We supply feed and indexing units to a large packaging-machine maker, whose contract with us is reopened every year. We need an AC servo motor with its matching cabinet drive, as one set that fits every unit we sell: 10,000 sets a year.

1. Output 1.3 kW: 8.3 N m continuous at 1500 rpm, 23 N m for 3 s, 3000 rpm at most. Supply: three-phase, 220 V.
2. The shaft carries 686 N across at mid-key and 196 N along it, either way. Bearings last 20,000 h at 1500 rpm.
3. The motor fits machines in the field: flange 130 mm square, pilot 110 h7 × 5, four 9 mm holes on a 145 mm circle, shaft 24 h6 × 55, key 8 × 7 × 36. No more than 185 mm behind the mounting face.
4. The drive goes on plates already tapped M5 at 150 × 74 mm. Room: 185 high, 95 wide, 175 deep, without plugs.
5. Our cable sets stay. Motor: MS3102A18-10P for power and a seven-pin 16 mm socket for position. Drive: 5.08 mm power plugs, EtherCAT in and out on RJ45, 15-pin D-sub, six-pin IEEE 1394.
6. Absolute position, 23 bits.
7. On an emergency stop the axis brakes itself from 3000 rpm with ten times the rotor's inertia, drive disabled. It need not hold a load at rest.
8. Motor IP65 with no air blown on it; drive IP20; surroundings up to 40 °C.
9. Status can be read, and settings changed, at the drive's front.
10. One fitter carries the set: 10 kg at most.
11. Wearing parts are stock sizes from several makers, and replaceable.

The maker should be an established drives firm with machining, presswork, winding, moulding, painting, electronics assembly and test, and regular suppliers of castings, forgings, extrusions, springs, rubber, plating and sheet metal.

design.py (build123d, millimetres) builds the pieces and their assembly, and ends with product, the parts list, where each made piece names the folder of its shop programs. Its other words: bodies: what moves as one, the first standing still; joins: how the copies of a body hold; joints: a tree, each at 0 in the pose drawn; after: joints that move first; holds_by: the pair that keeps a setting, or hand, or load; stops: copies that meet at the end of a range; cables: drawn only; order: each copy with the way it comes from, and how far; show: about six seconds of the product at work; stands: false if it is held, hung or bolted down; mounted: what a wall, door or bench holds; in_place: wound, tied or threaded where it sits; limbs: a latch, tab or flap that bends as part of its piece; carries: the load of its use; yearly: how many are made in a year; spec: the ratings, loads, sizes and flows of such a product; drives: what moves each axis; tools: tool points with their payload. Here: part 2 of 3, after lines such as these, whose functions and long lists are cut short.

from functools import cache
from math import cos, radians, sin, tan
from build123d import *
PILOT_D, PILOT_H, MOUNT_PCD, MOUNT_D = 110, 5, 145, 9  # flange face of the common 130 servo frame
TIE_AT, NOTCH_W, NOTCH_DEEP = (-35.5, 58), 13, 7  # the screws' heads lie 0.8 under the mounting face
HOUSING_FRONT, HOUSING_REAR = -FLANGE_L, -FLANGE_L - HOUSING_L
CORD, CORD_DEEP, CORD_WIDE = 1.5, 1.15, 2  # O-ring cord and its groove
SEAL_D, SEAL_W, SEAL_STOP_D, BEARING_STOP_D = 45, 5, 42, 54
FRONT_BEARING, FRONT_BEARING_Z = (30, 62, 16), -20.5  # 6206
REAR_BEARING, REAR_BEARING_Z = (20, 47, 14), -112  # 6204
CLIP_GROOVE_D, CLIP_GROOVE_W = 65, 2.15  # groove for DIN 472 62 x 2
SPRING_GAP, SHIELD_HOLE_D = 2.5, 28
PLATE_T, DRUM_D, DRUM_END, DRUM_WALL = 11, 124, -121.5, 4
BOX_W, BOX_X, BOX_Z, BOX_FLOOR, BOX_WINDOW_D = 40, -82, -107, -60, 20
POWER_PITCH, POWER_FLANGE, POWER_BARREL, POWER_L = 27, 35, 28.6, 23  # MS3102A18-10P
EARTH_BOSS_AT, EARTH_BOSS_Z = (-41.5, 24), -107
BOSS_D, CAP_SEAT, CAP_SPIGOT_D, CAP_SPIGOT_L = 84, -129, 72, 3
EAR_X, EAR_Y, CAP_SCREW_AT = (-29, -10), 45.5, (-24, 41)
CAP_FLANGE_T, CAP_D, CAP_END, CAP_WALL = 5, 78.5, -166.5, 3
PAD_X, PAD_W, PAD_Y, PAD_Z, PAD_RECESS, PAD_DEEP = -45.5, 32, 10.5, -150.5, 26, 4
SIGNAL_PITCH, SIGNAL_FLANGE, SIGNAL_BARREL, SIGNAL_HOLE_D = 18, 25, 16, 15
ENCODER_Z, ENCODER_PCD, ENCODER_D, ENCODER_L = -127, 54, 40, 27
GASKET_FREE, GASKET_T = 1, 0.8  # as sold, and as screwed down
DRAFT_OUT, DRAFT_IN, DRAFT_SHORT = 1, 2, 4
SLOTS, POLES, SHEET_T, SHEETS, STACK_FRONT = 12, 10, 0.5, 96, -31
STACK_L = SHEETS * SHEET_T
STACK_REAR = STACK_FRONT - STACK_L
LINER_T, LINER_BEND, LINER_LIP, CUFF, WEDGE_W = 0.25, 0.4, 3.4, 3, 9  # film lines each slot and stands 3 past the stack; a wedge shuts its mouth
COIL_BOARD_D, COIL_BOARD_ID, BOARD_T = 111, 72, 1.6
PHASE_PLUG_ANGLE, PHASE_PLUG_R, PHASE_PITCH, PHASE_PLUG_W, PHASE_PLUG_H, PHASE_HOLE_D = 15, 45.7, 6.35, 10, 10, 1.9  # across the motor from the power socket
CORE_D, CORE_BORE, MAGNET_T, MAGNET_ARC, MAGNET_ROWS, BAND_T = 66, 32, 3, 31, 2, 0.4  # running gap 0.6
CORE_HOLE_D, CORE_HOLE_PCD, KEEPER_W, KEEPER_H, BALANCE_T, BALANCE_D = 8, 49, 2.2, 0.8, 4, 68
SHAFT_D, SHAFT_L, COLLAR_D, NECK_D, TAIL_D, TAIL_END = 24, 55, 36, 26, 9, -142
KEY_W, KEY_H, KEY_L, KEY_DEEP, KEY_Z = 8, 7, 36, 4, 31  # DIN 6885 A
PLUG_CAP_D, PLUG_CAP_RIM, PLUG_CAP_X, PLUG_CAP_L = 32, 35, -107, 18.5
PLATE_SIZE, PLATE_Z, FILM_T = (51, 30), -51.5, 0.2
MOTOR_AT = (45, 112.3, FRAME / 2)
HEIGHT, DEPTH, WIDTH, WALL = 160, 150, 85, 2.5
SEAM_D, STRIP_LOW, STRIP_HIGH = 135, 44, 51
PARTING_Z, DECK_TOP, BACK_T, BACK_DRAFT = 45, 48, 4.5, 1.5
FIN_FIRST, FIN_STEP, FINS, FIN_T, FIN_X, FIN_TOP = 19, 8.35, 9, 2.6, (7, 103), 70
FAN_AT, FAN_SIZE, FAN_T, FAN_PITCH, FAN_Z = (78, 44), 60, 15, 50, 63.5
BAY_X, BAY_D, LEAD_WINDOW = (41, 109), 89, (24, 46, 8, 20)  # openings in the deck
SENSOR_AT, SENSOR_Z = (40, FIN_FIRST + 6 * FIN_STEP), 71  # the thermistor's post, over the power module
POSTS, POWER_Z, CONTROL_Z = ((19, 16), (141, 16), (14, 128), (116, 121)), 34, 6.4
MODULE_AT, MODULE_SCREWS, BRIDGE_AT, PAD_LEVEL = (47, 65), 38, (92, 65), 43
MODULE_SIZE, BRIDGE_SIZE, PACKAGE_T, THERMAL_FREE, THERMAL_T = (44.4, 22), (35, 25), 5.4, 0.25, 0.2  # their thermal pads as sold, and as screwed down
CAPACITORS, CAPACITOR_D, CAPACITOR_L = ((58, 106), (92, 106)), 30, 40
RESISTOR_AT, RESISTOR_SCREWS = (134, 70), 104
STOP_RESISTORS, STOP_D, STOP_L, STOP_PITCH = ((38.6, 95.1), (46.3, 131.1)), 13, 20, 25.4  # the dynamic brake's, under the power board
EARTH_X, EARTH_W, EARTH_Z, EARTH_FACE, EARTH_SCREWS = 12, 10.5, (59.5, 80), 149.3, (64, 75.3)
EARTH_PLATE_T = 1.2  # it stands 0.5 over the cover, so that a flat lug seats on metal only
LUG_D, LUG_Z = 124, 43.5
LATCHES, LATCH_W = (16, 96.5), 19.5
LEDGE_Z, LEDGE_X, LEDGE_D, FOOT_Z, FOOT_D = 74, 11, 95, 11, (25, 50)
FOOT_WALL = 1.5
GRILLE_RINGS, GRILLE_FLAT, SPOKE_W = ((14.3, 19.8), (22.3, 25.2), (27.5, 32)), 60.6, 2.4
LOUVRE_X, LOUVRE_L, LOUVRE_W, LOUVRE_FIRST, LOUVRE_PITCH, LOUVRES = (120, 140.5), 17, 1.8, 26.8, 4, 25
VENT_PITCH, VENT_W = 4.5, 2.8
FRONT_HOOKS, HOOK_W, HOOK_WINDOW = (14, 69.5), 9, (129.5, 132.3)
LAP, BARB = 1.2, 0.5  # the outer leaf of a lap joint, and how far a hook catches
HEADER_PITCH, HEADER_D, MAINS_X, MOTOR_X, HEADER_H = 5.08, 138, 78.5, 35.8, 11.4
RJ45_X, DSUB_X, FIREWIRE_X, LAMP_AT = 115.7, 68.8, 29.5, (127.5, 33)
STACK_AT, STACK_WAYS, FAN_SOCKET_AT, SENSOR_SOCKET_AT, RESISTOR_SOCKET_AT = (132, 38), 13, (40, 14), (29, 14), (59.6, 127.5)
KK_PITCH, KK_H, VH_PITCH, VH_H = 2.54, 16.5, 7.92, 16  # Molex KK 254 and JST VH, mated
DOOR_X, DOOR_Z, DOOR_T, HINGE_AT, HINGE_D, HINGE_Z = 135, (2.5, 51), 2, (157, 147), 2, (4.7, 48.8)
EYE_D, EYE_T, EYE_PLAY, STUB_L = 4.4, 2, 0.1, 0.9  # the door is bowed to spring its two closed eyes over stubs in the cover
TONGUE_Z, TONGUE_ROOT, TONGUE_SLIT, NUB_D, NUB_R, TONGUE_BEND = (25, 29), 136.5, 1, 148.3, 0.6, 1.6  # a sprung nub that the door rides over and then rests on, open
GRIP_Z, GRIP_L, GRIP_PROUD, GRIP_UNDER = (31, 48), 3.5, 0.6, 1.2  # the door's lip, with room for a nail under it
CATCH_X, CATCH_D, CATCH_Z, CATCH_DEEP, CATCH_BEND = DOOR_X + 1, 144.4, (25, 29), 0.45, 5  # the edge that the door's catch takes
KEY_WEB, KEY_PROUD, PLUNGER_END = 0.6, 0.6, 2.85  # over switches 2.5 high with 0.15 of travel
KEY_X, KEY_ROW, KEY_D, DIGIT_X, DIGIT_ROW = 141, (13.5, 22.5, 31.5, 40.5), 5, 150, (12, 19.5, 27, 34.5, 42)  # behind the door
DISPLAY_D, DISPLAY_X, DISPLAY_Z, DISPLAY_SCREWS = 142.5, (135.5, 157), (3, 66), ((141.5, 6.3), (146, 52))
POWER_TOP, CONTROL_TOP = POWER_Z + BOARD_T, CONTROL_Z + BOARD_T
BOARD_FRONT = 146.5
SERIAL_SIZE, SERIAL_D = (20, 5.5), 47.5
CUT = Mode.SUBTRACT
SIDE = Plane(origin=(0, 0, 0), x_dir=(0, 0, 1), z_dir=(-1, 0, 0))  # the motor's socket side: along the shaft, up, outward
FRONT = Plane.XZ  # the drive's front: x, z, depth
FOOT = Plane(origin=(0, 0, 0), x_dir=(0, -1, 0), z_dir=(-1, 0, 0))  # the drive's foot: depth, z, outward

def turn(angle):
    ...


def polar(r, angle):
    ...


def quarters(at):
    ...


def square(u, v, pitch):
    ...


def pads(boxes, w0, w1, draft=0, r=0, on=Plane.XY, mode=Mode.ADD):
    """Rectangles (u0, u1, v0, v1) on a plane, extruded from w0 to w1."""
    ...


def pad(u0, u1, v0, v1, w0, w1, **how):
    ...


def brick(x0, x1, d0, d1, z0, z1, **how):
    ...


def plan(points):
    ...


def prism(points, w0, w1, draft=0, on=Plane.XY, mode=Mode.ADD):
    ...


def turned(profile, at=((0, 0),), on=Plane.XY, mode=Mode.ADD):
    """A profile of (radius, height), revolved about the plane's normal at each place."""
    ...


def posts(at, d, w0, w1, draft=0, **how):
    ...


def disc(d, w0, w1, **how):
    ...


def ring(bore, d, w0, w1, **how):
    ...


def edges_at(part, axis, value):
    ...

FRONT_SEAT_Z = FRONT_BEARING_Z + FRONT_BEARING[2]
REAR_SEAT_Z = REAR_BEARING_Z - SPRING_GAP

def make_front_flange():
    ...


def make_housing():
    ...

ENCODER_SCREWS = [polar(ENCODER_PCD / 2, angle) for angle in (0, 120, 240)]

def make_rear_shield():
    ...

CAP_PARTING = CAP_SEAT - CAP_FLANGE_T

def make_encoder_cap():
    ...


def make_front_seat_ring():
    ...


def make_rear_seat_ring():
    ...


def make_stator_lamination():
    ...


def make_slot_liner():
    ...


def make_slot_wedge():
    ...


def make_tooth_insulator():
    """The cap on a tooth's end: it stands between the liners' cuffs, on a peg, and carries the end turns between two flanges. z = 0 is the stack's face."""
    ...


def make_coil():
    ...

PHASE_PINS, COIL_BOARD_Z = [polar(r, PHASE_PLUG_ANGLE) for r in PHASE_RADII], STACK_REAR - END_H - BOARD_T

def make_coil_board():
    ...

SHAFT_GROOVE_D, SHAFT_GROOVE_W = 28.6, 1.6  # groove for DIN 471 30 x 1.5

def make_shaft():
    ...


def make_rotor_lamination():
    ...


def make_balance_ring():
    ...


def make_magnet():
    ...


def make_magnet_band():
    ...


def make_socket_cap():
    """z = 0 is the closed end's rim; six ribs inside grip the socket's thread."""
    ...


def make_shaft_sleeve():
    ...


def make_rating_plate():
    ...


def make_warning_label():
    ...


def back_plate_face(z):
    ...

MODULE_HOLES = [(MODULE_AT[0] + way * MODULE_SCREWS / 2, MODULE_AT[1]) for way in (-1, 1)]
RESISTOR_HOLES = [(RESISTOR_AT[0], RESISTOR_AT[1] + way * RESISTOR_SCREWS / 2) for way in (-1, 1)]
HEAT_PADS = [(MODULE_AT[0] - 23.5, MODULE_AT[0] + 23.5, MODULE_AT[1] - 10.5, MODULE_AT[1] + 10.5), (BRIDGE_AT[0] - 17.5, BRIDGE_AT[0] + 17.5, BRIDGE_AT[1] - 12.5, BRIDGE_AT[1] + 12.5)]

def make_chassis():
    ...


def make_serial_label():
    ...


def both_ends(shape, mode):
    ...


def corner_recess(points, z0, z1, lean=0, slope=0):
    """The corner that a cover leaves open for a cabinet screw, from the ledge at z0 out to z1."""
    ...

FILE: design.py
def cover_room(rim, floor, recess, ledge):
    """The inside of a side cover from its rim to its floor, running out at the back and the front; it is rebated where the front cover's hooks lap."""
    way = 1 if floor > rim else -1
    with BuildPart() as room:
        brick(WALL, HEIGHT - WALL, -30, DEPTH + 20, rim, floor, draft=0.6)
        both_ends(corner_recess(recess, ledge, floor + way, lean=1), CUT)
        brick(LAP - 0.25, HEIGHT - LAP + 0.25, HOOK_WINDOW[0] - 1.5, DEPTH + 20, rim, floor - way * 2, draft=0.5)
    return room.part


def ledge_line(shift):
    """The fan cover's slanted corner wall, moved inward by shift."""
    slant = LEDGE_X / (LEDGE_D - BACK_T)
    return [(-5, -40), (shift + slant * (LEDGE_D + 40), -40), (shift - slant * 30, LEDGE_D + 30), (-5, LEDGE_D + 30)]


def foot_line(shift):
    slant = LEDGE_X / (FOOT_D[1] - FOOT_D[0])
    return [(-9, -40), (LEDGE_X + shift, -40), (LEDGE_X + shift, FOOT_D[0]), (shift - slant * 10, FOOT_D[1] + 10), (-9, FOOT_D[1] + 10)]


def fan_cover_room():
    return cover_room(STRIP_HIGH, WIDTH - WALL, ledge_line(WALL), LEDGE_Z - WALL)


def board_cover_room():
    with BuildPart() as room:
        add(cover_room(STRIP_LOW, WALL, foot_line(WALL), FOOT_Z + FOOT_WALL))
        pads([(LAP, HEIGHT - LAP, -d - LATCH_W + 1, -d - 1) for d in LATCHES], STRIP_LOW, 42.3)
    return room.part


def fan_cover_vents():
    """(d0, d1, z0, z1) of the openings in an end wall."""
    row = [15 + k * FIN_STEP for k in range(10)]
    low = [(6.5, 9.3, 56, 71), *[(d - 2.5, d + 2.5, 56, 71) for d in row]]
    high = [(7.5, 10, 75, 82), *[(d - 2.3, d + 2.3, 75, 82) for d in row]]
    front = [(d0, d1, z0, z1) for d0, d1 in ((97.5, 102.7), (106, 109.3), (117.5, 120.7), (124, 127.2)) for z0, z1 in ((56.5, 67.3), (70.3, 81.3))]
    return [*low, *high, *front, (*HOOK_WINDOW, FRONT_HOOKS[1] - 5, FRONT_HOOKS[1] + 5)]


def cover_blank(z0, z1):
    prism([(back_plate_face(z0) + 0.2, z0), (SEAM_D - 0.1, z0), (SEAM_D - 0.1, z1), (back_plate_face(z1) + 0.2, z1)], 0, -HEIGHT, on=FOOT)


def hook(root, catch, tip):
    """A snap hook's section: the inner leaf of a lap joint from root to tip, with its barb outward at catch."""
    way = 1 if tip > root else -1
    return [(LAP + 0.1, root), (WALL, root), (WALL - 0.15, tip), (LAP + 0.2, tip), (LAP - BARB, catch + way * 0.6), (LAP - BARB, catch), (LAP + 0.1, catch)]


def make_fan_cover():
    with BuildPart() as part:
        cover_blank(STRIP_HIGH, WIDTH)
        both_ends(corner_recess(ledge_line(0), LEDGE_Z, WIDTH + 1, slope=1), CUT)
        add(fan_cover_room(), mode=CUT)
        with BuildPart(mode=Mode.PRIVATE) as vents:
            pads(fan_cover_vents(), 1, -LEDGE_X - WALL - 1, on=FOOT)
            posts([(113.3, 73)], 4.6, 1, -4, on=FOOT)
        both_ends(vents.part, CUT)
        with BuildSketch(Plane.XY.offset(WIDTH).shift_origin((FAN_AT[0], -FAN_AT[1], WIDTH))):
            for inner, outer in reversed(GRILLE_RINGS):
                Circle(outer)
                Circle(inner, mode=CUT)
            Rectangle(GRILLE_FLAT, GRILLE_FLAT, mode=Mode.INTERSECT)
            for angle in range(0, 180, 45):
                Rectangle(70, SPOKE_W, rotation=angle, mode=CUT)
        extrude(amount=-WALL, mode=CUT)
        with BuildSketch(Plane.XY.offset(WIDTH)):
            with Locations(*[(x, -LOUVRE_FIRST - k * LOUVRE_PITCH) for x in LOUVRE_X for k in range(LOUVRES)]):
                Rectangle(LOUVRE_L, LOUVRE_W)
        extrude(amount=-WALL, mode=CUT)
        with BuildPart(mode=Mode.PRIVATE) as hooks:
            for d in LATCHES:
                prism(hook(STRIP_HIGH, 46.9, 44), d + 2.3, d + 7.7, on=FRONT)
        both_ends(hooks.part, Mode.ADD)
    return part.part


def board_cover_vents():
    back = [10.7 + k * VENT_PITCH for k in range(13)]
    front = [87.5 + k * VENT_PITCH for k in range(8)]
    slots = [(d, 20.5, 39) for d in back] + [(d, FOOT_Z + FOOT_WALL, 16.5) for d in back[:9]] + [(d, 3, 16.5) for d in back[9:]] + [(d, 3, 7.7) for d in back[4:9]]
    slots += [(d, 20, 38.5) for d in front[:-1]] + [(front[-1], 20, 36)] + [(d, 3, 16) for d in front]
    latches = [box for d in LATCHES for box in ((d + 2, d + 8, 43.5, 47), (d + 1.2, d + 8.4, 50, 52), (d + 10.5, d + 16.5, 42.6, PARTING_Z + 0.1), (d + 10.5, d + 16.5, 47.6, 52))]
    return [(d, d + VENT_W, z0, z1) for d, z0, z1 in slots] + latches + [(*HOOK_WINDOW, FRONT_HOOKS[0] - 5, FRONT_HOOKS[0] + 5)]


RAILS = ((31.5, 33.7, 4), (3.3, 5.3, 3))  # battery holder's rails on the foot: from z, to z, height


def make_board_cover():
    with BuildPart() as part:
        cover_blank(0, STRIP_LOW)
        both_ends(corner_recess(foot_line(0), FOOT_Z, -1, slope=1), CUT)
        with BuildPart(mode=Mode.PRIVATE) as tabs:
            pads([(d, d + LATCH_W, STRIP_LOW, STRIP_HIGH - 0.1) for d in LATCHES], 0, -LAP, on=FOOT)
        both_ends(tabs.part, Mode.ADD)
        add(board_cover_room(), mode=CUT)
        with BuildPart(mode=Mode.PRIVATE) as vents:
            pads(board_cover_vents(), 1, -LEDGE_X - WALL - 1, on=FOOT)
        both_ends(vents.part, CUT)
        pad(LUG_D - 4.4, LUG_D + 4.4, 39.6, STRIP_LOW + 1, 1, -4, on=FOOT, mode=CUT)
        bars = [87.5 + VENT_W + k * VENT_PITCH for k in range(8)]
        for z0, z1, high in RAILS:
            pads([*[(d, d + VENT_PITCH - VENT_W, z0, z1) for d in bars[:-1]], (bars[-1], bars[-1] + 4.5, z0, z1)], 0, high, DRAFT_IN, on=FOOT)
        pad(70.5, 73, 13, 21, 0, 3, draft=DRAFT_IN, on=FOOT)
        pad(70.5, 72, 0.5, 14, 0, 1, draft=DRAFT_IN, on=FOOT)
        prism([(0, 10), (1.3, 0), (0, 0)], 72.5, 82.5, on=FRONT, mode=CUT)  # way for the battery's lead
    return part.part


def header_window(x, ways, play=0.0):
    half = ways * HEADER_PITCH / 2 + 1.3 + play
    return x - half, x + half, POWER_TOP - play, POWER_TOP + HEADER_H + play


HEADER_KEYS = (MOTOR_X + 5, MAINS_X - 13, MAINS_X + 12.5)
KNOCKOUT = (5.3, 17, 7, 26)


def front_cover_room():
    with BuildPart() as room:
        pad(WALL, HEIGHT - WALL, WALL, WIDTH - WALL, SEAM_D, DEPTH - WALL, draft=1, on=FRONT)
    return room.part


# Each eye's outer face, and the way inward from it
EYE_FACES = [(z - way * EYE_T / 2, way) for z, way in zip(HINGE_Z, (1, -1))]


def hinge_slots():
    """Each is wider than its eye by the stub that the eye passes."""
    return [(HINGE_AT[0] - 3.4, HEIGHT + 1, *sorted((z - way * EYE_PLAY, z + way * (EYE_T + STUB_L)))) for z, way in EYE_FACES]


def catch_window():
    """It widens toward the front, where the door's catch swings out."""
    with BuildPart() as window:
        prism(plan([(CATCH_X, CATCH_D), (CATCH_X + 1.6, CATCH_D), (CATCH_X + 1.7, DEPTH), (CATCH_X - 0.4, DEPTH)]), CATCH_Z[0] - 0.5, CATCH_Z[1] + 0.5)
    return window.part


def make_front_cover():
    inside = DEPTH - WALL
    with BuildPart() as part:
        prism([(SEAM_D, 0), (DEPTH, 0.2), (DEPTH, WIDTH - 0.2), (SEAM_D, WIDTH)], 0, -HEIGHT, on=FOOT)
        fillet(edges_at(part, Axis.Y, -DEPTH).sort_by(Axis.X)[-1], HEIGHT - HINGE_AT[0])
        chamfer(edges_at(part, Axis.Y, -DEPTH).filter_by(lambda e: e.center().X < 150), 0.6)
        add(front_cover_room(), mode=CUT)
        # Hinge stubs in two slots, the tongue with its nub, and the display board's bosses
        pads([(HINGE_AT[0] - 2, HEIGHT - 1, z0 - 1.7, z1 + 1.7) for _, _, z0, z1 in hinge_slots()], inside, HINGE_AT[1] - 2, 1, on=FRONT)
        pads(hinge_slots(), DEPTH, HINGE_AT[1] - 3.4, -1, on=FRONT, mode=CUT)
        for z, way in EYE_FACES:
            posts(plan([HINGE_AT]), HINGE_D, z - way * 0.5, z + way * (STUB_L - EYE_PLAY))
        z0, z1 = TONGUE_Z
        pads([(HINGE_AT[0] - TONGUE_SLIT, HINGE_AT[0], 1 - inside, -DEPTH), (HINGE_AT[0], HEIGHT, -NUB_D, -DEPTH)], z0, z1, mode=CUT)
        pads([(HINGE_AT[0] - TONGUE_SLIT, HEIGHT + 1, *span) for span in ((z0 - TONGUE_SLIT, z0), (z1, z1 + TONGUE_SLIT))], DEPTH, TONGUE_ROOT, on=FRONT, mode=CUT)
        brick(HEIGHT - 2 * NUB_R, HEIGHT, HINGE_AT[1], NUB_D, z0, z1)
        posts(plan([(HEIGHT - NUB_R, NUB_D)]), 2 * NUB_R, z0, z1)
        posts(DISPLAY_SCREWS, 5.2, inside, DISPLAY_D, draft=1, on=FRONT)
        posts(DISPLAY_SCREWS, 1.8, DISPLAY_D, inside + 0.8, draft=0.6, on=FRONT, mode=CUT)
        # Windows
        windows = [header_window(MAINS_X, 8, 0.4), header_window(MOTOR_X, 3, 0.4), *[(x - 2.9, x + 2.9, 45, POWER_TOP + HEADER_H + 1.8) for x in HEADER_KEYS],
                   *[(x - 1, x + 1, POWER_TOP - 1.4, POWER_TOP) for x in HEADER_KEYS[1:]], (RJ45_X - 16.7, RJ45_X + 16.7, 7.3, 23), (DSUB_X - 16.5, DSUB_X + 16.5, 7.2, 21.6), (FIREWIRE_X - 8, FIREWIRE_X + 8, 7, 17),
                   (DIGIT_X - 4.3, DIGIT_X + 4.3, DIGIT_ROW[0] - 3.8, DIGIT_ROW[-1] + 3.8)]
        pads(windows, DEPTH, inside, on=FRONT, mode=CUT)
        pad(CATCH_X - 1.5, CATCH_X + 0.1, CATCH_Z[0] - 0.3, CATCH_Z[1] + 0.3, inside, CATCH_D, draft=1, on=FRONT)
        add(catch_window(), mode=CUT)
        pad(EARTH_X - EARTH_W / 2 - 0.5, EARTH_X + EARTH_W / 2 + 0.5, EARTH_Z[0] - 0.6, EARTH_Z[1] + 0.6, DEPTH, inside, r=1.2, on=FRONT, mode=CUT)
        posts([LAMP_AT], 2.5, DEPTH, inside, on=FRONT, mode=CUT)
        posts([(KEY_X, z) for z in KEY_ROW], KEY_D + 0.4, DEPTH, inside, on=FRONT, mode=CUT)
        x0, x1, z0, z1 = KNOCKOUT
        with BuildSketch(FRONT.offset(inside)):
            with Locations(((x0 + x1) / 2, (z0 + z1) / 2)):
                RectangleRounded(x1 - x0, z1 - z0, 1)
                Rectangle(x1 - x0 - 2.4, z1 - z0 - 2.4, mode=CUT)
                Rectangle(x1 - x0, 1.2, mode=CUT)
        extrude(amount=WALL, mode=CUT)
        with BuildPart(mode=Mode.PRIVATE) as hooks:
            for z in FRONT_HOOKS:
                prism(plan(hook(SEAM_D, HOOK_WINDOW[1] - 0.1, HOOK_WINDOW[0] + 0.1)), z - HOOK_W / 2, z + HOOK_W / 2)
        both_ends(hooks.part, Mode.ADD)
        pads([(SEAM_D + 1, SEAM_D + 11, z0, z1 + 0.3) for z0, z1, _ in RAILS], 0, 4, DRAFT_IN, on=FOOT)
    return part.part


DOOR_BACK = DEPTH + 0.1


def make_door():
    x, d = HINGE_AT
    with BuildPart() as part:
        pad(DOOR_X, HEIGHT, *DOOR_Z, DOOR_BACK, DOOR_BACK + DOOR_T, draft=3, r=0.8, on=FRONT)
        prism(plan([(HEIGHT - 1.2, DOOR_BACK + DOOR_T), (HEIGHT, DOOR_BACK + DOOR_T), (HEIGHT, DOOR_BACK + DOOR_T - 1)]), *DOOR_Z, mode=CUT)
        pad(DOOR_X + 0.11, DOOR_X + GRIP_L, *GRIP_Z, DOOR_BACK + DOOR_T, DOOR_BACK + DOOR_T + GRIP_PROUD, draft=5, on=FRONT)
        pad(DOOR_X - 1, DOOR_X + GRIP_L - 1.2, GRIP_Z[0] + 1.2, GRIP_Z[1] - 1.2, DOOR_BACK, DOOR_BACK + GRIP_UNDER, draft=5, on=FRONT, mode=CUT)
        for z, way in EYE_FACES:
            with BuildPart():
                brick(x - EYE_D / 2, x + EYE_D / 2, d, DOOR_BACK, z, z + way * EYE_T)
                posts(plan([HINGE_AT]), EYE_D, z, z + way * EYE_T)
                posts(plan([HINGE_AT]), HINGE_D + 2 * EYE_PLAY, z, z + way * EYE_T, mode=CUT)
                tip = d - EYE_D / 2
                prism([(tip, z), (tip + STUB_L, z), (tip, z + way * STUB_L)], EYE_D - x, -EYE_D - x, on=FOOT, mode=CUT)  # lead-in for the stub
        # Catch, with a ramp of 45 degrees that lets go, and room for the keys
        arm = [(0.05, DOOR_BACK - CATCH_D), (1.2, DOOR_BACK - CATCH_D), (1.05, -1.5), (0.1, -1.5), (-CATCH_DEEP, -CATCH_DEEP - 0.1), (0.05, -0.05)]
        prism(plan([(CATCH_X + u, CATCH_D + v) for u, v in arm]), *CATCH_Z)
        pad(KEY_X - 3.1, KEY_X + 3.1, KEY_ROW[0] - 3.1, KEY_ROW[-1] + 3.1, DOOR_BACK, DEPTH + KEY_PROUD + 0.25, draft=30, r=3, on=FRONT, mode=CUT)
    return part.part


def make_keypad():
    """Four keys on a web, standing on the display board on ribs; z runs from the board toward the front."""
    web, span = DEPTH - WALL - DISPLAY_D, (KEY_ROW[0] - 4.2, KEY_ROW[-1] + 4.2)
    ribs = [span[0] + 0.6, *[(a + b) / 2 for a, b in zip(KEY_ROW, KEY_ROW[1:])], span[1] - 0.6]
    with BuildPart() as part:
        pad(KEY_X - 3.2, KEY_X + 3.2, *span, web - KEY_WEB, web, r=0.5)
        pads([(KEY_X - 2.6, KEY_X + 2.6, z - 0.6, z + 0.6) for z in ribs], web - KEY_WEB, 0, 1)
        posts([(KEY_X, z) for z in KEY_ROW], KEY_D, web, web + WALL + KEY_PROUD, draft=DRAFT_IN)
        posts([(KEY_X, z) for z in KEY_ROW], 2.6, web - KEY_WEB, PLUNGER_END, draft=DRAFT_IN)
    return part.part


# ---- Drive: boards. Each list holds the leads (x, d) of a part that is a piece of its own, in the order of its pin numbers
def header_pins(x, ways):
    return [(x + (k - (ways - 1) / 2) * HEADER_PITCH, HEADER_D) for k in range(ways)]


MODULE_PINS = ([(MODULE_AT[0] - 20.75 + u, MODULE_AT[1] - 12.6) for u in (0, 2.35, 5.95, 8.3, 10.65, 14.25, 16.6, 20.2, 22.55, 24.9, 28.5, 30.85, 34.45, 36.8, 39.15, 41.5)]
               + [(MODULE_AT[0] - 20.75 + u, MODULE_AT[1] + 12.6) for u in (41.45, 36.75, 32.05, 27.35, 20.85, 14.35, 9.65, 4.95, 0.25)])  # SDIP-25L
BRIDGE_PINS = [(BRIDGE_AT[0] + 15 - 7.5 * k, BRIDGE_AT[1] + 17.5) for k in range(5)]
CAPACITOR_PINS = [[(x, d + way * 5) for way in (1, -1)] for x, d in CAPACITORS]
STACK_PINS = [(STACK_AT[0] + (side - 0.5) * 2.54, STACK_AT[1] + (k - (STACK_WAYS - 1) / 2) * 2.54) for k in range(STACK_WAYS) for side in (0, 1)]
FAN_PINS = [(FAN_SOCKET_AT[0] + k * KK_PITCH, FAN_SOCKET_AT[1]) for k in (-1, 0, 1)]
SENSOR_PINS = [(SENSOR_SOCKET_AT[0] + way * KK_PITCH / 2, SENSOR_SOCKET_AT[1]) for way in (-1, 1)]
RESISTOR_PINS = [(RESISTOR_SOCKET_AT[0], RESISTOR_SOCKET_AT[1] + way * VH_PITCH / 2) for way in (-1, 1)]
STOP_PINS = [[(x, d + way * STOP_PITCH / 2) for way in (-1, 1)] for x, d in STOP_RESISTORS]
RJ45_PORTS = [RJ45_X + way * 7.4 for way in (-1, 1)]
RJ45_PINS = [(x + (k - 3.5) * 1.27, 135 - k % 2 * 2.54) for x in RJ45_PORTS for k in range(8)]
RJ45_LAMP_PINS = [(x + u, 129.5) for x in RJ45_PORTS for u in (-6.2, -3.9, 3.9, 6.2)]
DSUB_PINS = [(DSUB_X + (k - 2) * 2.29 + (0.57 if row == 1 else -0.57), 138 + row * 2.54) for row in range(3) for k in range(5)]
FIREWIRE_PINS = [(FIREWIRE_X + (k // 2 - 1) * 2.5, 140 + k % 2 * 2.5) for k in range(6)]
# Board locks, which take the plugs' forces off the pins
RJ45_LOCKS, DSUB_LOCKS, FIREWIRE_LOCKS = ([(x + way * half, d) for way in (-1, 1)] for x, half, d in ((RJ45_X, 12.7, 141.35), (DSUB_X, 12.5, 140.54), (FIREWIRE_X, 5.2, 141.5)))
LOCK_HOLE_D, LEG_HOLE_D = 3.2, 2.2
POWER_OUTLINE = [(5, 8), (155, 8), (155, 132), (133, 132), (133, BOARD_FRONT), (9, BOARD_FRONT), (9, 118), (5, 118)]
CONTROL_OUTLINE = [(14.5, 10), (145.5, 10), (145.5, 132), (133, 132), (133, BOARD_FRONT), (8, BOARD_FRONT), (8, 60), (14.5, 60)]
ACCESS_D = 6.5  # holes in the power board over the module's and the bridge's screws
MODULE_SIGNALS, SIGNAL_HOLE, BLADE_HOLE, VH_HOLE, KK_HOLE = 16, 1.1, 1.5, 1.7, 1.1  # the module's power pins are blades of 1 x 0.55, the VH's posts 1.14 square
POWER_LEADS = [(header_pins(MAINS_X, 8) + header_pins(MOTOR_X, 3) + BRIDGE_PINS, 1.4), (MODULE_PINS[:MODULE_SIGNALS], SIGNAL_HOLE), (MODULE_PINS[MODULE_SIGNALS:], BLADE_HOLE),
               (RESISTOR_PINS, VH_HOLE), (FAN_PINS + SENSOR_PINS, KK_HOLE), (sum(CAPACITOR_PINS, []), 2), (STACK_PINS + sum(STOP_PINS, []), 1)]
CONTROL_LEADS = [(STACK_PINS + DSUB_PINS + FIREWIRE_PINS, 1), (RJ45_PINS + RJ45_LAMP_PINS, 0.9), (RJ45_LOCKS + DSUB_LOCKS, LOCK_HOLE_D), (FIREWIRE_LOCKS, LEG_HOLE_D)]


def bare_board(outline, holes):
    with BuildPart() as part:
        with BuildSketch() as sketch:
            with BuildLine():
                Polyline(*plan(outline), close=True)
            make_face()
            fillet(sketch.vertices(), 1)
            for places, d in holes:
                with Locations(*plan(places)):
                    Circle(d / 2, mode=CUT)
        extrude(amount=BOARD_T, dir=(0, 0, 1))
    return part.part


def make_power_board():
    return bare_board(POWER_OUTLINE, [(POSTS, 3.2), ([*MODULE_HOLES, BRIDGE_AT], ACCESS_D), *POWER_LEADS])


def make_control_board():
    return bare_board(CONTROL_OUTLINE, [(POSTS, 3.2), *CONTROL_LEADS])


DISPLAY_OUTLINE = [(DISPLAY_X[i], -DISPLAY_Z[j]) for i, j in ((0, 0), (1, 0), (1, 1), (0, 1))]


def make_display_board():
    return bare_board(DISPLAY_OUTLINE, [([(x, -z) for x, z in DISPLAY_SCREWS], 2.4)])


INSULATOR_T = 0.5


def insulator_outline():
    with BuildSketch() as outline:
        Polygon(*plan([(22.5, 21), (22.5, 122), (BAY_X[0] - 1, 122), (BAY_X[0] - 1, BAY_D - 1), (BAY_X[1] + 1, BAY_D - 1), (BAY_X[1] + 1, 115), (153, 115), (153, 23), (125, 23), (125, 21)])[::-1], align=None)
        with Locations((14.5, -70)):
            Rectangle(16.2, 96)
        x0, x1 = HEAT_PADS[0][0] - 0.5, HEAT_PADS[1][1] + 0.5
        with Locations(((x0 + x1) / 2, -BRIDGE_AT[1])):
            Rectangle(x1 - x0, 26, mode=CUT)
        fillet(outline.vertices().filter_by(lambda v: abs(v.X - 22.5) > 0.2), 0.9)
    return outline.sketch


def make_insulating_sheet():
    with BuildPart() as part:
        extrude(insulator_outline(), amount=INSULATOR_T, dir=(0, 0, 1))
    return part.part


# ---- Bought parts
def make_cap_screw(m, length):
    head, key = {4: (7, 3), 5: (8.5, 4)}[m]
    with BuildPart() as part:
        turned([(0, -length), (m / 2 - 0.5, -length), (m / 2, 0.5 - length), (m / 2, 0), (head / 2, 0), (head / 2, m - 0.4), (head / 2 - 0.4, m), (0, m)])
        with BuildSketch(Plane.XY.offset(m)):
            RegularPolygon(key / 2, 6, major_radius=False)
        extrude(amount=-0.55 * m, mode=CUT)
    return part.part


def make_pan_screw(m, length):
    head, high = {2.2: (4, 1.8), 3: (5.6, 2.4), 4: (8, 3.1)}[m]
    with BuildPart() as part:
        disc(head, 0, high)
        fillet(edges_at(part, Axis.Z, high), 0.55 * high)
        turned([(0, -length), (m / 2 - 0.35, -length), (m / 2, 0.4 - length), (m / 2, 0), (0, 0)])
        for angle in (0, 90):
            prism([(-0.27 * head, high), (0.27 * head, high), (0.08 * head, 0.4 * high), (-0.08 * head, 0.4 * high)], -0.11 * m, 0.11 * m, on=Plane.XZ.rotated((0, 0, angle)), mode=CUT)
    return part.part


def make_ring(bore, d, thick):
    with BuildPart() as part:
        ring(bore, d, 0, thick)
    return part.part


LOCK_T = {3: 0.8, 4: 0.9, 5: 1.2}  # DIN 127 B, pressed flat


def make_spring_washer(m):
    bore, d, thick = m + 0.1, {3: 6.2, 4: 7.6, 5: 9.2}[m], LOCK_T[m]
    with BuildPart() as part:
        ring(bore, d, 0, thick)
        pad(0, d, -0.2, 0.2, 0, thick, mode=CUT)
    return part.part


def make_bearing_ring(size, outer):
    """The outer ring with its seals, or the inner ring with its row of balls."""
    bore, d, width = size
    between, ball = bore + 0.32 * (d - bore), 0.29 * (d - bore)
    with BuildPart() as part:
        ring(between + 0.1, d, 0, width) if outer else ring(bore, between, 0, width)
        chamfer(part.edges().filter_by(GeomType.CIRCLE).filter_by(lambda e: abs(2 * e.radius - (d if outer else bore)) < 0.01), 0.6)
        with Locations((0, 0, width / 2)):
            Torus((bore + d) / 4, ball / 2 + 0.05 * outer, mode=CUT if outer else Mode.ADD)
    return part.part


def make_retaining_ring(bore, d, thick, eyes):
    with BuildPart() as part:
        ring(bore, d, 0, thick)
        lugs = [polar(eyes, angle) for angle in (-11, 11)]
        posts(lugs, 4.6, 0, thick)
        pad(0, d, -1.5, 1.5, 0, thick, mode=CUT)
        posts(lugs, 2, 0, thick, mode=CUT)
    return part.part


def make_wave_spring():
    d, thick = REAR_BEARING[1] - 0.6, 0.7
    low, high = -0.15, SPRING_GAP + 0.15 - thick  # four waves, 3.7 high when free; their 290 N keep the front bearing on its shoulder against the rated 196 N of thrust
    with BuildPart() as part:
        with BuildSketch(Plane.XZ):
            with BuildLine():
                crests = [(-31.5, high), (-21, low), (0, high), (21, low), (31.5, high)]
                for lift in (0, thick):
                    for a, b in zip(crests, crests[1:]):
                        Spline((a[0], a[1] + lift), (b[0], b[1] + lift), tangents=((1, 0), (1, 0)))
                for x, z in (crests[0], crests[-1]):
                    Line((x, z), (x, z + thick))
            make_face()
        extrude(amount=d, both=True)
        ring(d - 7, d, -1, SPRING_GAP + 1, mode=Mode.INTERSECT)
    return part.part


def make_o_ring(bore):
    with BuildPart() as part:
        Torus((bore + CORD) / 2, CORD / 2)
    return part.part


def make_lip_seal():
    r, shaft = (SEAL_D + 0.2) / 2, FRONT_BEARING[0] / 2  # oversize to ISO 6194
    with BuildPart() as part:
        turned([(r - 0.4, 0), (r, 0.6), (r, SEAL_W), (shaft + 0.8, SEAL_W), (shaft + 0.8, SEAL_W - 1.5), (shaft - 0.2, 1.5), (shaft + 0.8, 0.6), (shaft + 2.2, 0.6), (shaft + 2.2, SEAL_W - 1.5),
                (r - 1.6, SEAL_W - 1.5), (r - 1.6, 0)])
    return part.part


def make_phase_plug():
    """A keyed header on the coil board's back, with its plug in it; the leads leave along the board."""
    r0, r1 = PHASE_PLUG_R - 1.5 * PHASE_PITCH, PHASE_PLUG_R + 1.5 * PHASE_PITCH
    with BuildPart() as part:
        pad(r0, r1, -PHASE_PLUG_W / 2, PHASE_PLUG_W / 2, 0, -PHASE_PLUG_H, r=0.8, on=turn(PHASE_PLUG_ANGLE))
        pad(PHASE_PLUG_R - 2.5, PHASE_PLUG_R + 2.5, -4, 3, -PHASE_PLUG_H, -PHASE_PLUG_H - 1.2, on=turn(PHASE_PLUG_ANGLE))  # latch
        posts(PHASE_PINS, PHASE_HOLE_D - 0.3, 0, BOARD_T + 1.2)
    return part.part


def make_key():
    with BuildPart() as part:
        with BuildSketch(Plane.XZ):
            SlotOverall(KEY_L, KEY_W, rotation=90)
        extrude(amount=KEY_H)
    return part.part


ENCODER_HUB_END, ENCODER_PLUG = TAIL_END - 4, (6, ENCODER_D / 2 + 2.5, ENCODER_Z - 20)


def make_encoder_body():
    with BuildPart() as part:
        ring(15.2, ENCODER_D, ENCODER_Z - 0.5, ENCODER_Z - ENCODER_L)
        chamfer(edges_at(part, Axis.Z, ENCODER_Z - ENCODER_L).sort_by(SortBy.RADIUS)[-1], 1.5)
        for angle in (0, 120, 240):
            pad(10, ENCODER_PCD / 2 + 3.5, -4, 4, ENCODER_Z, ENCODER_Z - 0.5, r=3, on=turn(angle))
        posts(ENCODER_SCREWS, 3.4, ENCODER_Z, ENCODER_Z - 0.5, mode=CUT)
        x, y, z = ENCODER_PLUG
        pad(-x, x, 15, y + 2.5, z - 5, z + 5)  # keyed socket for its lead
    return part.part


def make_encoder_hub():
    with BuildPart() as part:
        turned([(TAIL_D / 2, ENCODER_Z + 1), (7.5, ENCODER_Z + 1), (7.5, ENCODER_HUB_END), (2.25, ENCODER_HUB_END), (2.25, TAIL_END - 0.5), (TAIL_D / 2, TAIL_END - 0.5)])
    return part.part


def make_gasket(size, pitch, bore):
    low, high = (GASKET_T - GASKET_FREE) / 2, (GASKET_T + GASKET_FREE) / 2
    with BuildPart() as part:
        pad(-size / 2, size / 2, -size / 2, size / 2, low, high, r=3)
        disc(bore, low, high, mode=CUT)
        posts(square(0, 0, pitch), 3.3, low, high, mode=CUT)
    return part.part


def make_round_socket(size, pitch, thick, barrel, length, tail, pins, pin_d):
    """A flanged socket: z = 0 under its flange, pins in the keyed barrel, solder cups behind."""
    with BuildPart() as part:
        pad(-size / 2, size / 2, -size / 2, size / 2, 0, thick, r=3)
        disc(barrel, thick, length)
        chamfer(edges_at(part, Axis.Z, length), 0.6)
        disc(tail, 0, -5)
        disc(barrel - 4, length, thick + 2, mode=CUT)
        pad(-1, 1, barrel / 2 - 3.2, barrel / 2 - 1.5, thick + 2, length - 1)
        posts(pins, pin_d, -9, length - 2)
        posts(square(0, 0, pitch), 3.3, 0, thick, mode=CUT)
    return part.part


POWER_CONTACTS, POWER_FLANGE_T, SIGNAL_FLANGE_T, SIGNAL_L = square(0, 0, 8), 3, 1.2, 8

def make_dust_cap():
    with BuildPart() as part:
        disc(19, SIGNAL_FLANGE_T + 2.6, SIGNAL_L + 1.7)
        fillet(edges_at(part, Axis.Z, SIGNAL_L + 1.7), 0.8)
        disc(SIGNAL_BARREL - 0.4, 0, SIGNAL_L, mode=CUT)
        with BuildSketch(Plane.XY.offset(SIGNAL_L - 0.3)):
            with Locations((1, -12.5)):
                SlotOverall(13, 8.5, rotation=90)
                SlotOverall(10.6, 6.1, rotation=90, mode=CUT)
            Circle(9, mode=CUT)
        extrude(amount=1.2)
    return part.part


def make_earth_lug():
    with BuildPart() as part:
        ring(4.3, 8, 0, 0.8)
        pad(-2, 2, 3, 8, 0, 0.8)
        pad(-2, 2, 7, 13, 0, 3.6, r=0.8)
    return part.part


def make_fan_frame():
    half = FAN_SIZE / 2
    with BuildPart() as part:
        pad(-half, half, -half, half, 0, FAN_T, r=4)
        disc(FAN_SIZE - 2.4, 0, FAN_T, mode=CUT)
        disc(26, 0, 2)
        disc(20, 2, 10)
        for angle in range(45, 360, 90):
            pad(10, half, -1.5, 1.5, 0, 2, on=turn(angle))
        posts(square(0, 0, FAN_PITCH), 4.4, 0, FAN_T, mode=CUT)
    return part.part


def make_fan_impeller():
    with BuildPart() as part:
        for k in range(7):
            prism([(-7, 3.5), (-5.4, 3.5), (7, FAN_T - 1.5), (5.4, FAN_T - 1.5)], 8, 29, on=Plane.YZ.rotated((0, 0, k * 360 / 7)))
        disc(FAN_SIZE - 4.4, 0, FAN_T, mode=Mode.INTERSECT)
        disc(26, 2.6, FAN_T - 0.8)
        disc(20.1, 2.6, 10.05, mode=CUT)
    return part.part


def leads(places, d, top, board):
    posts(plan(places), d, top, board - 1.2)


def square_leads(places, wide, thick, top, board):
    pads([(x - wide / 2, x + wide / 2, y - thick / 2, y + thick / 2) for x, y in plan(places)], top, board - 1.2)


PACKAGE_SEAT = PAD_LEVEL - THERMAL_T - PACKAGE_T


def package(at, size, holes, z0, z1):
    (x, d), (long, wide) = at, size
    brick(x - long / 2, x + long / 2, d - wide / 2, d + wide / 2, z0, z1, r=1)
    posts(plan(holes), 3.3, z0, z1, mode=CUT)


def make_power_module():
    d = MODULE_AT[1]
    with BuildPart() as part:
        pads([(u - 0.5, u + 0.5, -v + (0.45 if v < d else -0.45), -d + (9 if v < d else -9)) for u, v in MODULE_PINS], 39, 39.5)
        package(MODULE_AT, MODULE_SIZE, MODULE_HOLES, PACKAGE_SEAT, PACKAGE_SEAT + PACKAGE_T)
        leads(MODULE_PINS[:MODULE_SIGNALS], 0.8, 39.2, POWER_Z)
        square_leads(MODULE_PINS[MODULE_SIGNALS:], 1, 0.55, 39.2, POWER_Z)
    return part.part


def make_bridge():
    with BuildPart() as part:
        pads([(u - 0.7, u + 0.7, -v - 0.7, -BRIDGE_AT[1] - 9) for u, v in BRIDGE_PINS], 39, 39.6)
        package(BRIDGE_AT, BRIDGE_SIZE, [BRIDGE_AT], PACKAGE_SEAT, PACKAGE_SEAT + PACKAGE_T)
        leads(BRIDGE_PINS, 1.2, 39.2, POWER_Z)
    return part.part


def make_thermal_pad(at, size, holes):
    middle = PAD_LEVEL - THERMAL_T / 2
    with BuildPart() as part:
        package(at, size, holes, middle - THERMAL_FREE / 2, middle + THERMAL_FREE / 2)
    return part.part


def make_stop_resistor():
    """It stands 1 off the board, on its two leads."""
    axis = POWER_Z - 1 - STOP_D / 2
    with BuildPart() as part:
        posts([(0, axis)], STOP_D, -STOP_L / 2, STOP_L / 2, on=FRONT)
        fillet(part.edges().filter_by(GeomType.CIRCLE), 1)
        posts([(0, axis)], 0.8, -STOP_PITCH / 2 - 0.5, STOP_PITCH / 2 + 0.5, on=FRONT)
        posts([(0, way * STOP_PITCH / 2) for way in (1, -1)], 0.7, axis, POWER_TOP + 1.2)
    return part.part


SENSOR_LUG_T, SENSOR_L = 0.8, 14


def make_heat_sensor():
    with BuildPart() as part:
        ring(3.2, 7, 0, SENSOR_LUG_T)
        pad(-1.8, 1.8, 2.5, 6, 0, SENSOR_LUG_T)
        pad(-1.8, 1.8, 5, SENSOR_L, 0, 3.4, r=0.8)
    return part.part


def make_capacitor():
    with BuildPart() as part:
        disc(CAPACITOR_D, POWER_TOP, POWER_TOP + CAPACITOR_L)
        fillet(part.edges().filter_by(GeomType.CIRCLE), 1.2)
        disc(CAPACITOR_D - 7, POWER_TOP + CAPACITOR_L, POWER_TOP + CAPACITOR_L - 0.4, mode=CUT)
        leads([(0, 5), (0, -5)], 1.8, POWER_TOP, POWER_Z)
    return part.part


RESISTOR_L = 88


def make_brake_resistor():
    x, d = RESISTOR_AT
    with BuildPart() as part:
        prism([(x - 20, DECK_TOP), (x + 20, DECK_TOP), (x + 20, DECK_TOP + 4), (x + 16, DECK_TOP + 20), (x - 16, DECK_TOP + 20), (x - 20, DECK_TOP + 4)], d - RESISTOR_L / 2, d + RESISTOR_L / 2, on=FRONT)
        pads([(x + u - 0.8, x + u + 0.8, -d - 50, -d + 50) for u in range(-12, 13, 4)], DECK_TOP + 19, DECK_TOP + 21, mode=CUT)
        brick(x - 12, x + 12, d - 57.5, d + 57.5, DECK_TOP, DECK_TOP + 1.5, r=2)
        posts(plan(RESISTOR_HOLES), 4.5, DECK_TOP, DECK_TOP + 1.5, mode=CUT)
    return part.part


def make_header(x, ways):
    x0, x1, z0, z1 = header_window(x, ways)
    with BuildPart() as part:
        pad(x0, x1, z0, z1, HEADER_D - 2.3, DEPTH - 0.3, on=FRONT)
        keys = [key for key in HEADER_KEYS if x0 < key < x1]
        pads([(key - 2.5, key + 2.5, z0, z1 + 1.4) for key in keys], HEADER_D + 2, DEPTH - 0.3, on=FRONT)
        pads([(x0 + 0.9, x1 - 0.9, z0 + 0.9, z1 - 0.9), *[(key - 1.6, key + 1.6, z0 + 2, z1 + 0.5) for key in keys]], HEADER_D + 3, DEPTH, on=FRONT, mode=CUT)
        pads([(u - 0.6, u + 0.6, z0 + 4.6, z0 + 5.8) for u, _ in header_pins(x, ways)], HEADER_D + 3, DEPTH - 4, on=FRONT)
        if len(keys) > 1:
            pads([(key - 0.8, key + 0.8, z0, z0 + 2) for key in keys], HEADER_D + 3, DEPTH - 0.3, on=FRONT)  # coding ribs
        leads(header_pins(x, ways), 1.2, POWER_TOP, POWER_Z)
    return part.part


def port_shape(x, half, low, steps):
    """An RJ45 opening, latch up: (half width, top) of the plug's body and of each step over it, above the board."""
    return [(x - w, x + w, CONTROL_TOP + low, CONTROL_TOP + top) for w, top in ((half, steps[0]), (half - 2.8, steps[1]), (half - 3.9, steps[2]))]


PORT_ROOM, PORT_LAMP_X = (6.3, 0.8, (10.2, 11.4, 12.8)), 4.7


def lamp_face(x):
    return x - 1.3, x + 1.3, CONTROL_TOP + 1.1, CONTROL_TOP + 2.6


def make_rj45_pair():
    with BuildPart() as part:
        pad(RJ45_X - 15.8, RJ45_X + 15.8, CONTROL_TOP, CONTROL_TOP + 13.8, 128.4, DEPTH - 0.4, on=FRONT)
        for x in RJ45_PORTS:
            pads(port_shape(x, *PORT_ROOM), 137, DEPTH, on=FRONT, mode=CUT)
        leads(RJ45_PINS + RJ45_LAMP_PINS, 0.7, CONTROL_TOP, CONTROL_Z)
        leads(RJ45_LOCKS, LOCK_HOLE_D - 0.2, CONTROL_TOP, CONTROL_Z)
    return part.part


def make_rj45_insert():
    """The black contact carrier in one port, with the plug's opening and two lamps' seats."""
    with BuildPart() as part:
        pads(port_shape(0, *PORT_ROOM), 137, DEPTH - 0.5, on=FRONT)
        pads(port_shape(0, 5.95, 3, (9.85, 11.05, 12.45)), 138.5, DEPTH, on=FRONT, mode=CUT)
        pads([lamp_face(way * PORT_LAMP_X) for way in (-1, 1)], DEPTH - 4, DEPTH, on=FRONT, mode=CUT)
    return part.part


def make_port_lamp():
    with BuildPart() as part:
        pad(*lamp_face(0), DEPTH - 4, DEPTH - 0.5, on=FRONT)
    return part.part


DSUB_Z = CONTROL_TOP + 6.3


def d_shape(wide, high, w0, w1, mode=Mode.ADD):
    with BuildSketch(FRONT.offset(w0).shift_origin((DSUB_X, -w0, DSUB_Z))) as sketch:
        Trapezoid(wide, high, 80, rotation=180)
        fillet(sketch.vertices(), 2)
    extrude(sketch.sketch, amount=w1 - w0, mode=mode)


def make_dsub_shell():
    with BuildPart() as part:
        pad(DSUB_X - 15.4, DSUB_X + 15.4, CONTROL_TOP, DSUB_Z + 6.3, 135.5, BOARD_FRONT - 0.5, r=0.8, on=FRONT)
        d_shape(17, 8, BOARD_FRONT - 0.5, DEPTH + 2)
        d_shape(15.8, 6.9, BOARD_FRONT - 0.5, DEPTH + 2, CUT)
        jacks = [(DSUB_X + way * 12.5, DSUB_Z) for way in (-1, 1)]
        with BuildSketch(FRONT.offset(BOARD_FRONT - 0.5)):
            with Locations(*jacks):
                RegularPolygon(2.4, 6, major_radius=False)
                Circle(1.3, mode=CUT)
        extrude(amount=5)
        leads(DSUB_PINS, 0.8, CONTROL_TOP, CONTROL_Z)
        leads(DSUB_LOCKS, LOCK_HOLE_D - 0.2, CONTROL_TOP, CONTROL_Z)
    return part.part


def make_dsub_insert():
    with BuildPart() as part:
        d_shape(15.8, 6.9, BOARD_FRONT - 0.5, DEPTH + 2.1)
        posts([(x, DSUB_Z + (d - DSUB_PINS[5][1]) * 0.78) for x, d in DSUB_PINS], 1.2, DEPTH + 2.1, DEPTH - 2, on=FRONT, mode=CUT)
    return part.part


def firewire_shape(less):
    x0, x1, z0, z1 = FIREWIRE_X - 6.2 + less, FIREWIRE_X + 6.2 - less, CONTROL_TOP + less, CONTROL_TOP + 7.2 - less
    return [(x0, z0), (x1 - 1.8, z0), (x1, z0 + 1.8), (x1, z1 - 1.8), (x1 - 1.8, z1), (x0, z1)]


def make_firewire_shell():
    with BuildPart() as part:
        prism(firewire_shape(0), 138.5, DEPTH + 3.5, on=FRONT)
        prism(firewire_shape(0.45), 144, DEPTH + 3.5, on=FRONT, mode=CUT)
        top = CONTROL_TOP + 7.2
        pads([(FIREWIRE_X + u - 0.3, FIREWIRE_X + u + 0.3, -DEPTH - 2.3, -DEPTH + 4) for u in (-4, -2, 0.4, 2.4)], top, top - 0.45, mode=CUT)  # slits of two spring tabs
        leads(FIREWIRE_PINS, 0.8, CONTROL_TOP, CONTROL_Z)
        leads(FIREWIRE_LOCKS, LEG_HOLE_D - 0.3, CONTROL_TOP + 2, CONTROL_Z)
    return part.part


def make_firewire_insert():
    with BuildPart() as part:
        prism(firewire_shape(0.45), 144, DEPTH + 3.2, on=FRONT)
        prism(firewire_shape(0.8), 146, DEPTH + 3.2, on=FRONT, mode=CUT)
        pad(FIREWIRE_X - 3.8, FIREWIRE_X + 3, CONTROL_TOP + 2.8, CONTROL_TOP + 4.4, 146, DEPTH + 2.5, on=FRONT)
    return part.part


def stack_body(z0, z1):
    brick(STACK_AT[0] - 2.54, STACK_AT[0] + 2.54, STACK_AT[1] - STACK_WAYS * 1.27, STACK_AT[1] + STACK_WAYS * 1.27, z0, z1)


def make_stack_header():
    with BuildPart() as part:
        stack_body(POWER_Z, POWER_Z - 2.5)
        stack_body(CONTROL_TOP + 9, CONTROL_TOP + 11.5)
        posts(plan(STACK_PINS), 0.8, POWER_TOP + 1.2, CONTROL_TOP + 3)
    return part.part


def make_stack_socket():
    with BuildPart() as part:
        stack_body(CONTROL_TOP, CONTROL_TOP + 8.5)
        posts(plan(STACK_PINS), 0.85, CONTROL_TOP + 8.5, CONTROL_TOP + 2, mode=CUT)
        leads(STACK_PINS, 0.8, CONTROL_TOP, CONTROL_Z)
    return part.part


def make_lead_socket(at, pins, wide, deep, high, post):
    """A keyed wire-to-board socket on square posts, with its plug in it."""
    x, d = at
    with BuildPart() as part:
        brick(x - wide / 2, x + wide / 2, d - deep / 2, d + deep / 2, POWER_TOP, POWER_TOP + high - 2.5)
        brick(x - wide / 2 + 0.8, x + wide / 2 - 0.8, d - deep / 2 + 0.8, d + deep / 2 - 0.8, POWER_TOP, POWER_TOP + high)
        square_leads(pins, post, post, POWER_TOP, POWER_Z)
    return part.part


PANEL_SOCKET_H = 7.3


def make_panel_socket():
    """JST GH, eight poles, upright, with its plug in it."""
    with BuildPart() as part:
        pad(-6.6, 6.6, -2.1, 2.1, 0, 4.2)
        pad(-5.6, 5.6, -1.5, 1.5, 0, PANEL_SOCKET_H)
    return part.part


SPACER_L = POWER_Z - CONTROL_TOP


def make_spacer():
    with BuildPart() as part:
        with BuildSketch():
            RegularPolygon(2.5, 6, major_radius=False)
        extrude(amount=SPACER_L)
        disc(3, SPACER_L, SPACER_L + 7)
        disc(3, 0, 7, mode=CUT)
    return part.part


# ---- Places
MOTOR = Plane(origin=MOTOR_AT, x_dir=(0, 1, 0), z_dir=(1, 0, 0)).location
BACKWARD = Rot(180, 0, 0)
POWER_FACE = MOTOR * SIDE.location * Pos(BOX_Z, 0, -BOX_X)
SIGNAL_FACE = MOTOR * SIDE.location * Pos(PAD_Z, PAD_Y, -PAD_X - PAD_DEEP)
DISPLAY_FACE, EARTH_SEAT = FRONT.offset(DISPLAY_D).location, FRONT.offset(EARTH_FACE + EARTH_PLATE_T).location * Pos(EARTH_X, 0)
FAN, SENSOR = Pos(FAN_AT[0], -FAN_AT[1], FAN_Z), Pos(SENSOR_AT[0], -SENSOR_AT[1], SENSOR_Z)
SERIAL_FACE = FOOT.location * Pos(SERIAL_D, PARTING_Z) * Rot(-DRAFT_IN, 0, 0) * Pos(0, 0.2)
FRONT_CORD_Z, REAR_CORD_Z = HOUSING_FRONT - 1.2 - CORD_WIDE / 2, HOUSING_REAR + 1.2 + CORD_WIDE / 2


def axial(z, x=0, y=0):
    return MOTOR * Pos(x, y, z)


def tooth(k):
    return MOTOR * Rot(0, 0, k * 360 / SLOTS)


if __name__ == "__main__":
    stator_lamination, rotor_lamination, insulator, coil, magnet = make_stator_lamination(), make_rotor_lamination(), make_tooth_insulator(), make_coil(), make_magnet()
    tie_screw, tie_washer, balance_ring, spacer, capacitor, rj45_insert = make_cap_screw(5, 20), make_spring_washer(5), make_balance_ring(), make_spacer(), make_capacitor(), make_rj45_insert()
    m3x6, m3x10, m3x12, m4x8, m4x10, m4x25, tapping = [make_pan_screw(*size) for size in ((3, 6), (3, 10), (3, 12), (4, 8), (4, 10), (4, 25), (2.2, 6.5))]
    liner, wedge, stop_resistor, green_lamp, yellow_lamp = make_slot_liner(), make_slot_wedge(), make_stop_resistor(), make_port_lamp(), make_port_lamp()
    lock3, lock4, washer4, panel_socket = make_spring_washer(3), make_spring_washer(4), make_ring(4.3, 9, 0.8), make_panel_socket()
    assembly = Compound(children=[
        MOTOR * make_front_flange(),  # Front flange-1
        MOTOR * make_housing(),  # Housing-1
        MOTOR * make_rear_shield(),  # Rear shield-1
        MOTOR * make_encoder_cap(),  # Encoder cap-1
        axial(FRONT_SEAT_Z) * BACKWARD * make_front_seat_ring(),  # Front seat ring-1
        axial(REAR_SEAT_Z) * make_rear_seat_ring(),  # Rear seat ring-1
        *[axial(STACK_FRONT - (k + 1) * SHEET_T) * stator_lamination for k in range(SHEETS)],  # Stator lamination
        *[tooth(k) * Pos(0, 0, STACK_REAR - CUFF) * liner for k in range(SLOTS)],  # Slot liner
        *[tooth(k) * Pos(0, 0, STACK_REAR - CUFF) * wedge for k in range(SLOTS)],  # Slot wedge
        *[tooth(k) * Pos(0, 0, STACK_FRONT) * insulator for k in range(SLOTS)],  # Tooth insulator
        *[tooth(k) * Pos(0, 0, STACK_REAR) * BACKWARD * insulator for k in range(SLOTS)],  # Tooth insulator
        *[tooth(k) * Pos(0, 0, STACK_FRONT - STACK_L / 2) * coil for k in range(SLOTS)],  # Coil
        axial(COIL_BOARD_Z) * make_coil_board(),  # Coil board-1
        axial(COIL_BOARD_Z) * make_phase_plug(),  # Phase plug-1
        MOTOR * make_shaft(),  # Shaft-1
        *[axial(STACK_FRONT - (k + 1) * SHEET_T) * rotor_lamination for k in range(SHEETS)],  # Rotor lamination
        *[axial(z) * balance_ring for z in (STACK_FRONT, STACK_REAR - BALANCE_T)],  # Balance ring
        *[axial(STACK_REAR + row * STACK_L / MAGNET_ROWS) * Rot(0, 0, k * 360 / POLES) * magnet for row in range(MAGNET_ROWS) for k in range(POLES)],  # Magnet
        axial(STACK_REAR) * make_magnet_band(),  # Magnet band-1
        axial(FRONT_BEARING_Z) * make_bearing_ring(FRONT_BEARING, True),  # Front bearing outer-1
        axial(FRONT_BEARING_Z) * make_bearing_ring(FRONT_BEARING, False),  # Front bearing inner-1
        axial(REAR_BEARING_Z) * make_bearing_ring(REAR_BEARING, True),  # Rear bearing outer-1
        axial(REAR_BEARING_Z) * make_bearing_ring(REAR_BEARING, False),  # Rear bearing inner-1
        axial(FRONT_BEARING_Z - 2) * make_retaining_ring(56, CLIP_GROOVE_D, 2, 27.5),  # Bore retaining ring-1
        axial(FRONT_SEAT_Z) * make_retaining_ring(SHAFT_GROOVE_D, 35, 1.5, 17.4),  # Shaft retaining ring-1
        axial(REAR_SEAT_Z) * make_wave_spring(),  # Wave spring-1
        axial(PILOT_H - SEAL_W) * make_lip_seal(),  # Lip seal-1
        axial(FRONT_CORD_Z) * make_o_ring(115),  # Front O-ring-1
        axial(REAR_CORD_Z) * make_o_ring(119),  # Rear O-ring-1
        axial(CAP_SEAT - CORD_DEEP / 2) * make_o_ring(CAP_SPIGOT_D),  # Cap O-ring-1
        axial(KEY_Z, y=KEY_DEEP - SHAFT_D / 2) * make_key(),  # Key-1
        *[axial(-NOTCH_DEEP, *at) * tie_washer for at in quarters(TIE_AT)],  # Spring washer M5
        *[axial(HOUSING_REAR - PLATE_T, *at) * BACKWARD * tie_washer for at in quarters(TIE_AT)],  # Spring washer M5
        *[axial(LOCK_T[5] - NOTCH_DEEP, *at) * tie_screw for at in quarters(TIE_AT)],  # Shield screw
        *[axial(HOUSING_REAR - PLATE_T - LOCK_T[5], *at) * BACKWARD * tie_screw for at in quarters(TIE_AT)],  # Shield screw
        MOTOR * make_encoder_body(),  # Encoder body-1
        MOTOR * make_encoder_hub(),  # Encoder hub-1
        axial(ENCODER_HUB_END) * BACKWARD * lock4,  # Spring washer M4-1
        axial(ENCODER_HUB_END - LOCK_T[4]) * BACKWARD * make_cap_screw(4, 12),  # Encoder centre screw-1
        *[axial(ENCODER_Z - 0.5, *at) * BACKWARD * lock3 for at in ENCODER_SCREWS],  # Spring washer M3
        *[axial(ENCODER_Z - 0.5 - LOCK_T[3], *at) * BACKWARD * m3x6 for at in ENCODER_SCREWS],  # Encoder screw
        *[axial(CAP_PARTING, *at) * BACKWARD * lock3 for at in quarters(CAP_SCREW_AT)],  # Spring washer M3
        *[axial(CAP_PARTING - LOCK_T[3], *at) * BACKWARD * m3x10 for at in quarters(CAP_SCREW_AT)],  # Cap screw
        axial(EARTH_BOSS_Z, *EARTH_BOSS_AT) * Rot(0, 0, 180) * make_earth_lug(),  # Earth lug-1
        axial(EARTH_BOSS_Z + 0.8, *EARTH_BOSS_AT) * lock4,  # Spring washer M4-2
        axial(EARTH_BOSS_Z + 0.8 + LOCK_T[4], *EARTH_BOSS_AT) * m4x8,  # Earth lug screw-1
        POWER_FACE * make_gasket(POWER_FLANGE, POWER_PITCH, 26),  # Power gasket-1
        POWER_FACE * Pos(0, 0, GASKET_T) * make_round_socket(POWER_FLANGE, POWER_PITCH, POWER_FLANGE_T, POWER_BARREL, POWER_L - 1.1, 22, POWER_CONTACTS, 2.4),  # Power socket-1
        *[POWER_FACE * Pos(*at, GASKET_T + POWER_FLANGE_T) * lock3 for at in square(0, 0, POWER_PITCH)],  # Spring washer M3
        *[POWER_FACE * Pos(*at, GASKET_T + POWER_FLANGE_T + LOCK_T[3]) * m3x10 for at in square(0, 0, POWER_PITCH)],  # Power socket screw
        POWER_FACE * Pos(0, 0, BOX_X - PLUG_CAP_X) * make_socket_cap(),  # Socket cap-1
        SIGNAL_FACE * make_gasket(SIGNAL_FLANGE, SIGNAL_PITCH, SIGNAL_HOLE_D),  # Signal gasket-1
        SIGNAL_FACE * Pos(0, 0, GASKET_T) * make_round_socket(SIGNAL_FLANGE, SIGNAL_PITCH, SIGNAL_FLANGE_T, SIGNAL_BARREL, SIGNAL_L, 13, [(0, 0), *[polar(3.3, a) for a in range(0, 360, 60)]], 1),  # Signal socket-1
        *[SIGNAL_FACE * Pos(*at, GASKET_T + SIGNAL_FLANGE_T) * lock3 for at in square(0, 0, SIGNAL_PITCH)],  # Spring washer M3
        *[SIGNAL_FACE * Pos(*at, GASKET_T + SIGNAL_FLANGE_T + LOCK_T[3]) * m3x6 for at in square(0, 0, SIGNAL_PITCH)],  # Signal socket screw
        SIGNAL_FACE * Pos(0, 0, GASKET_T) * make_dust_cap(),  # Dust cap-1
        MOTOR * make_shaft_sleeve(),  # Shaft sleeve-1
        MOTOR * make_rating_plate(),  # Rating plate-1
        axial(CAP_END - FILM_T) * make_warning_label(),  # Warning label-1
        make_chassis(),  # Chassis-1
        SERIAL_FACE * make_serial_label(),  # Serial label-1
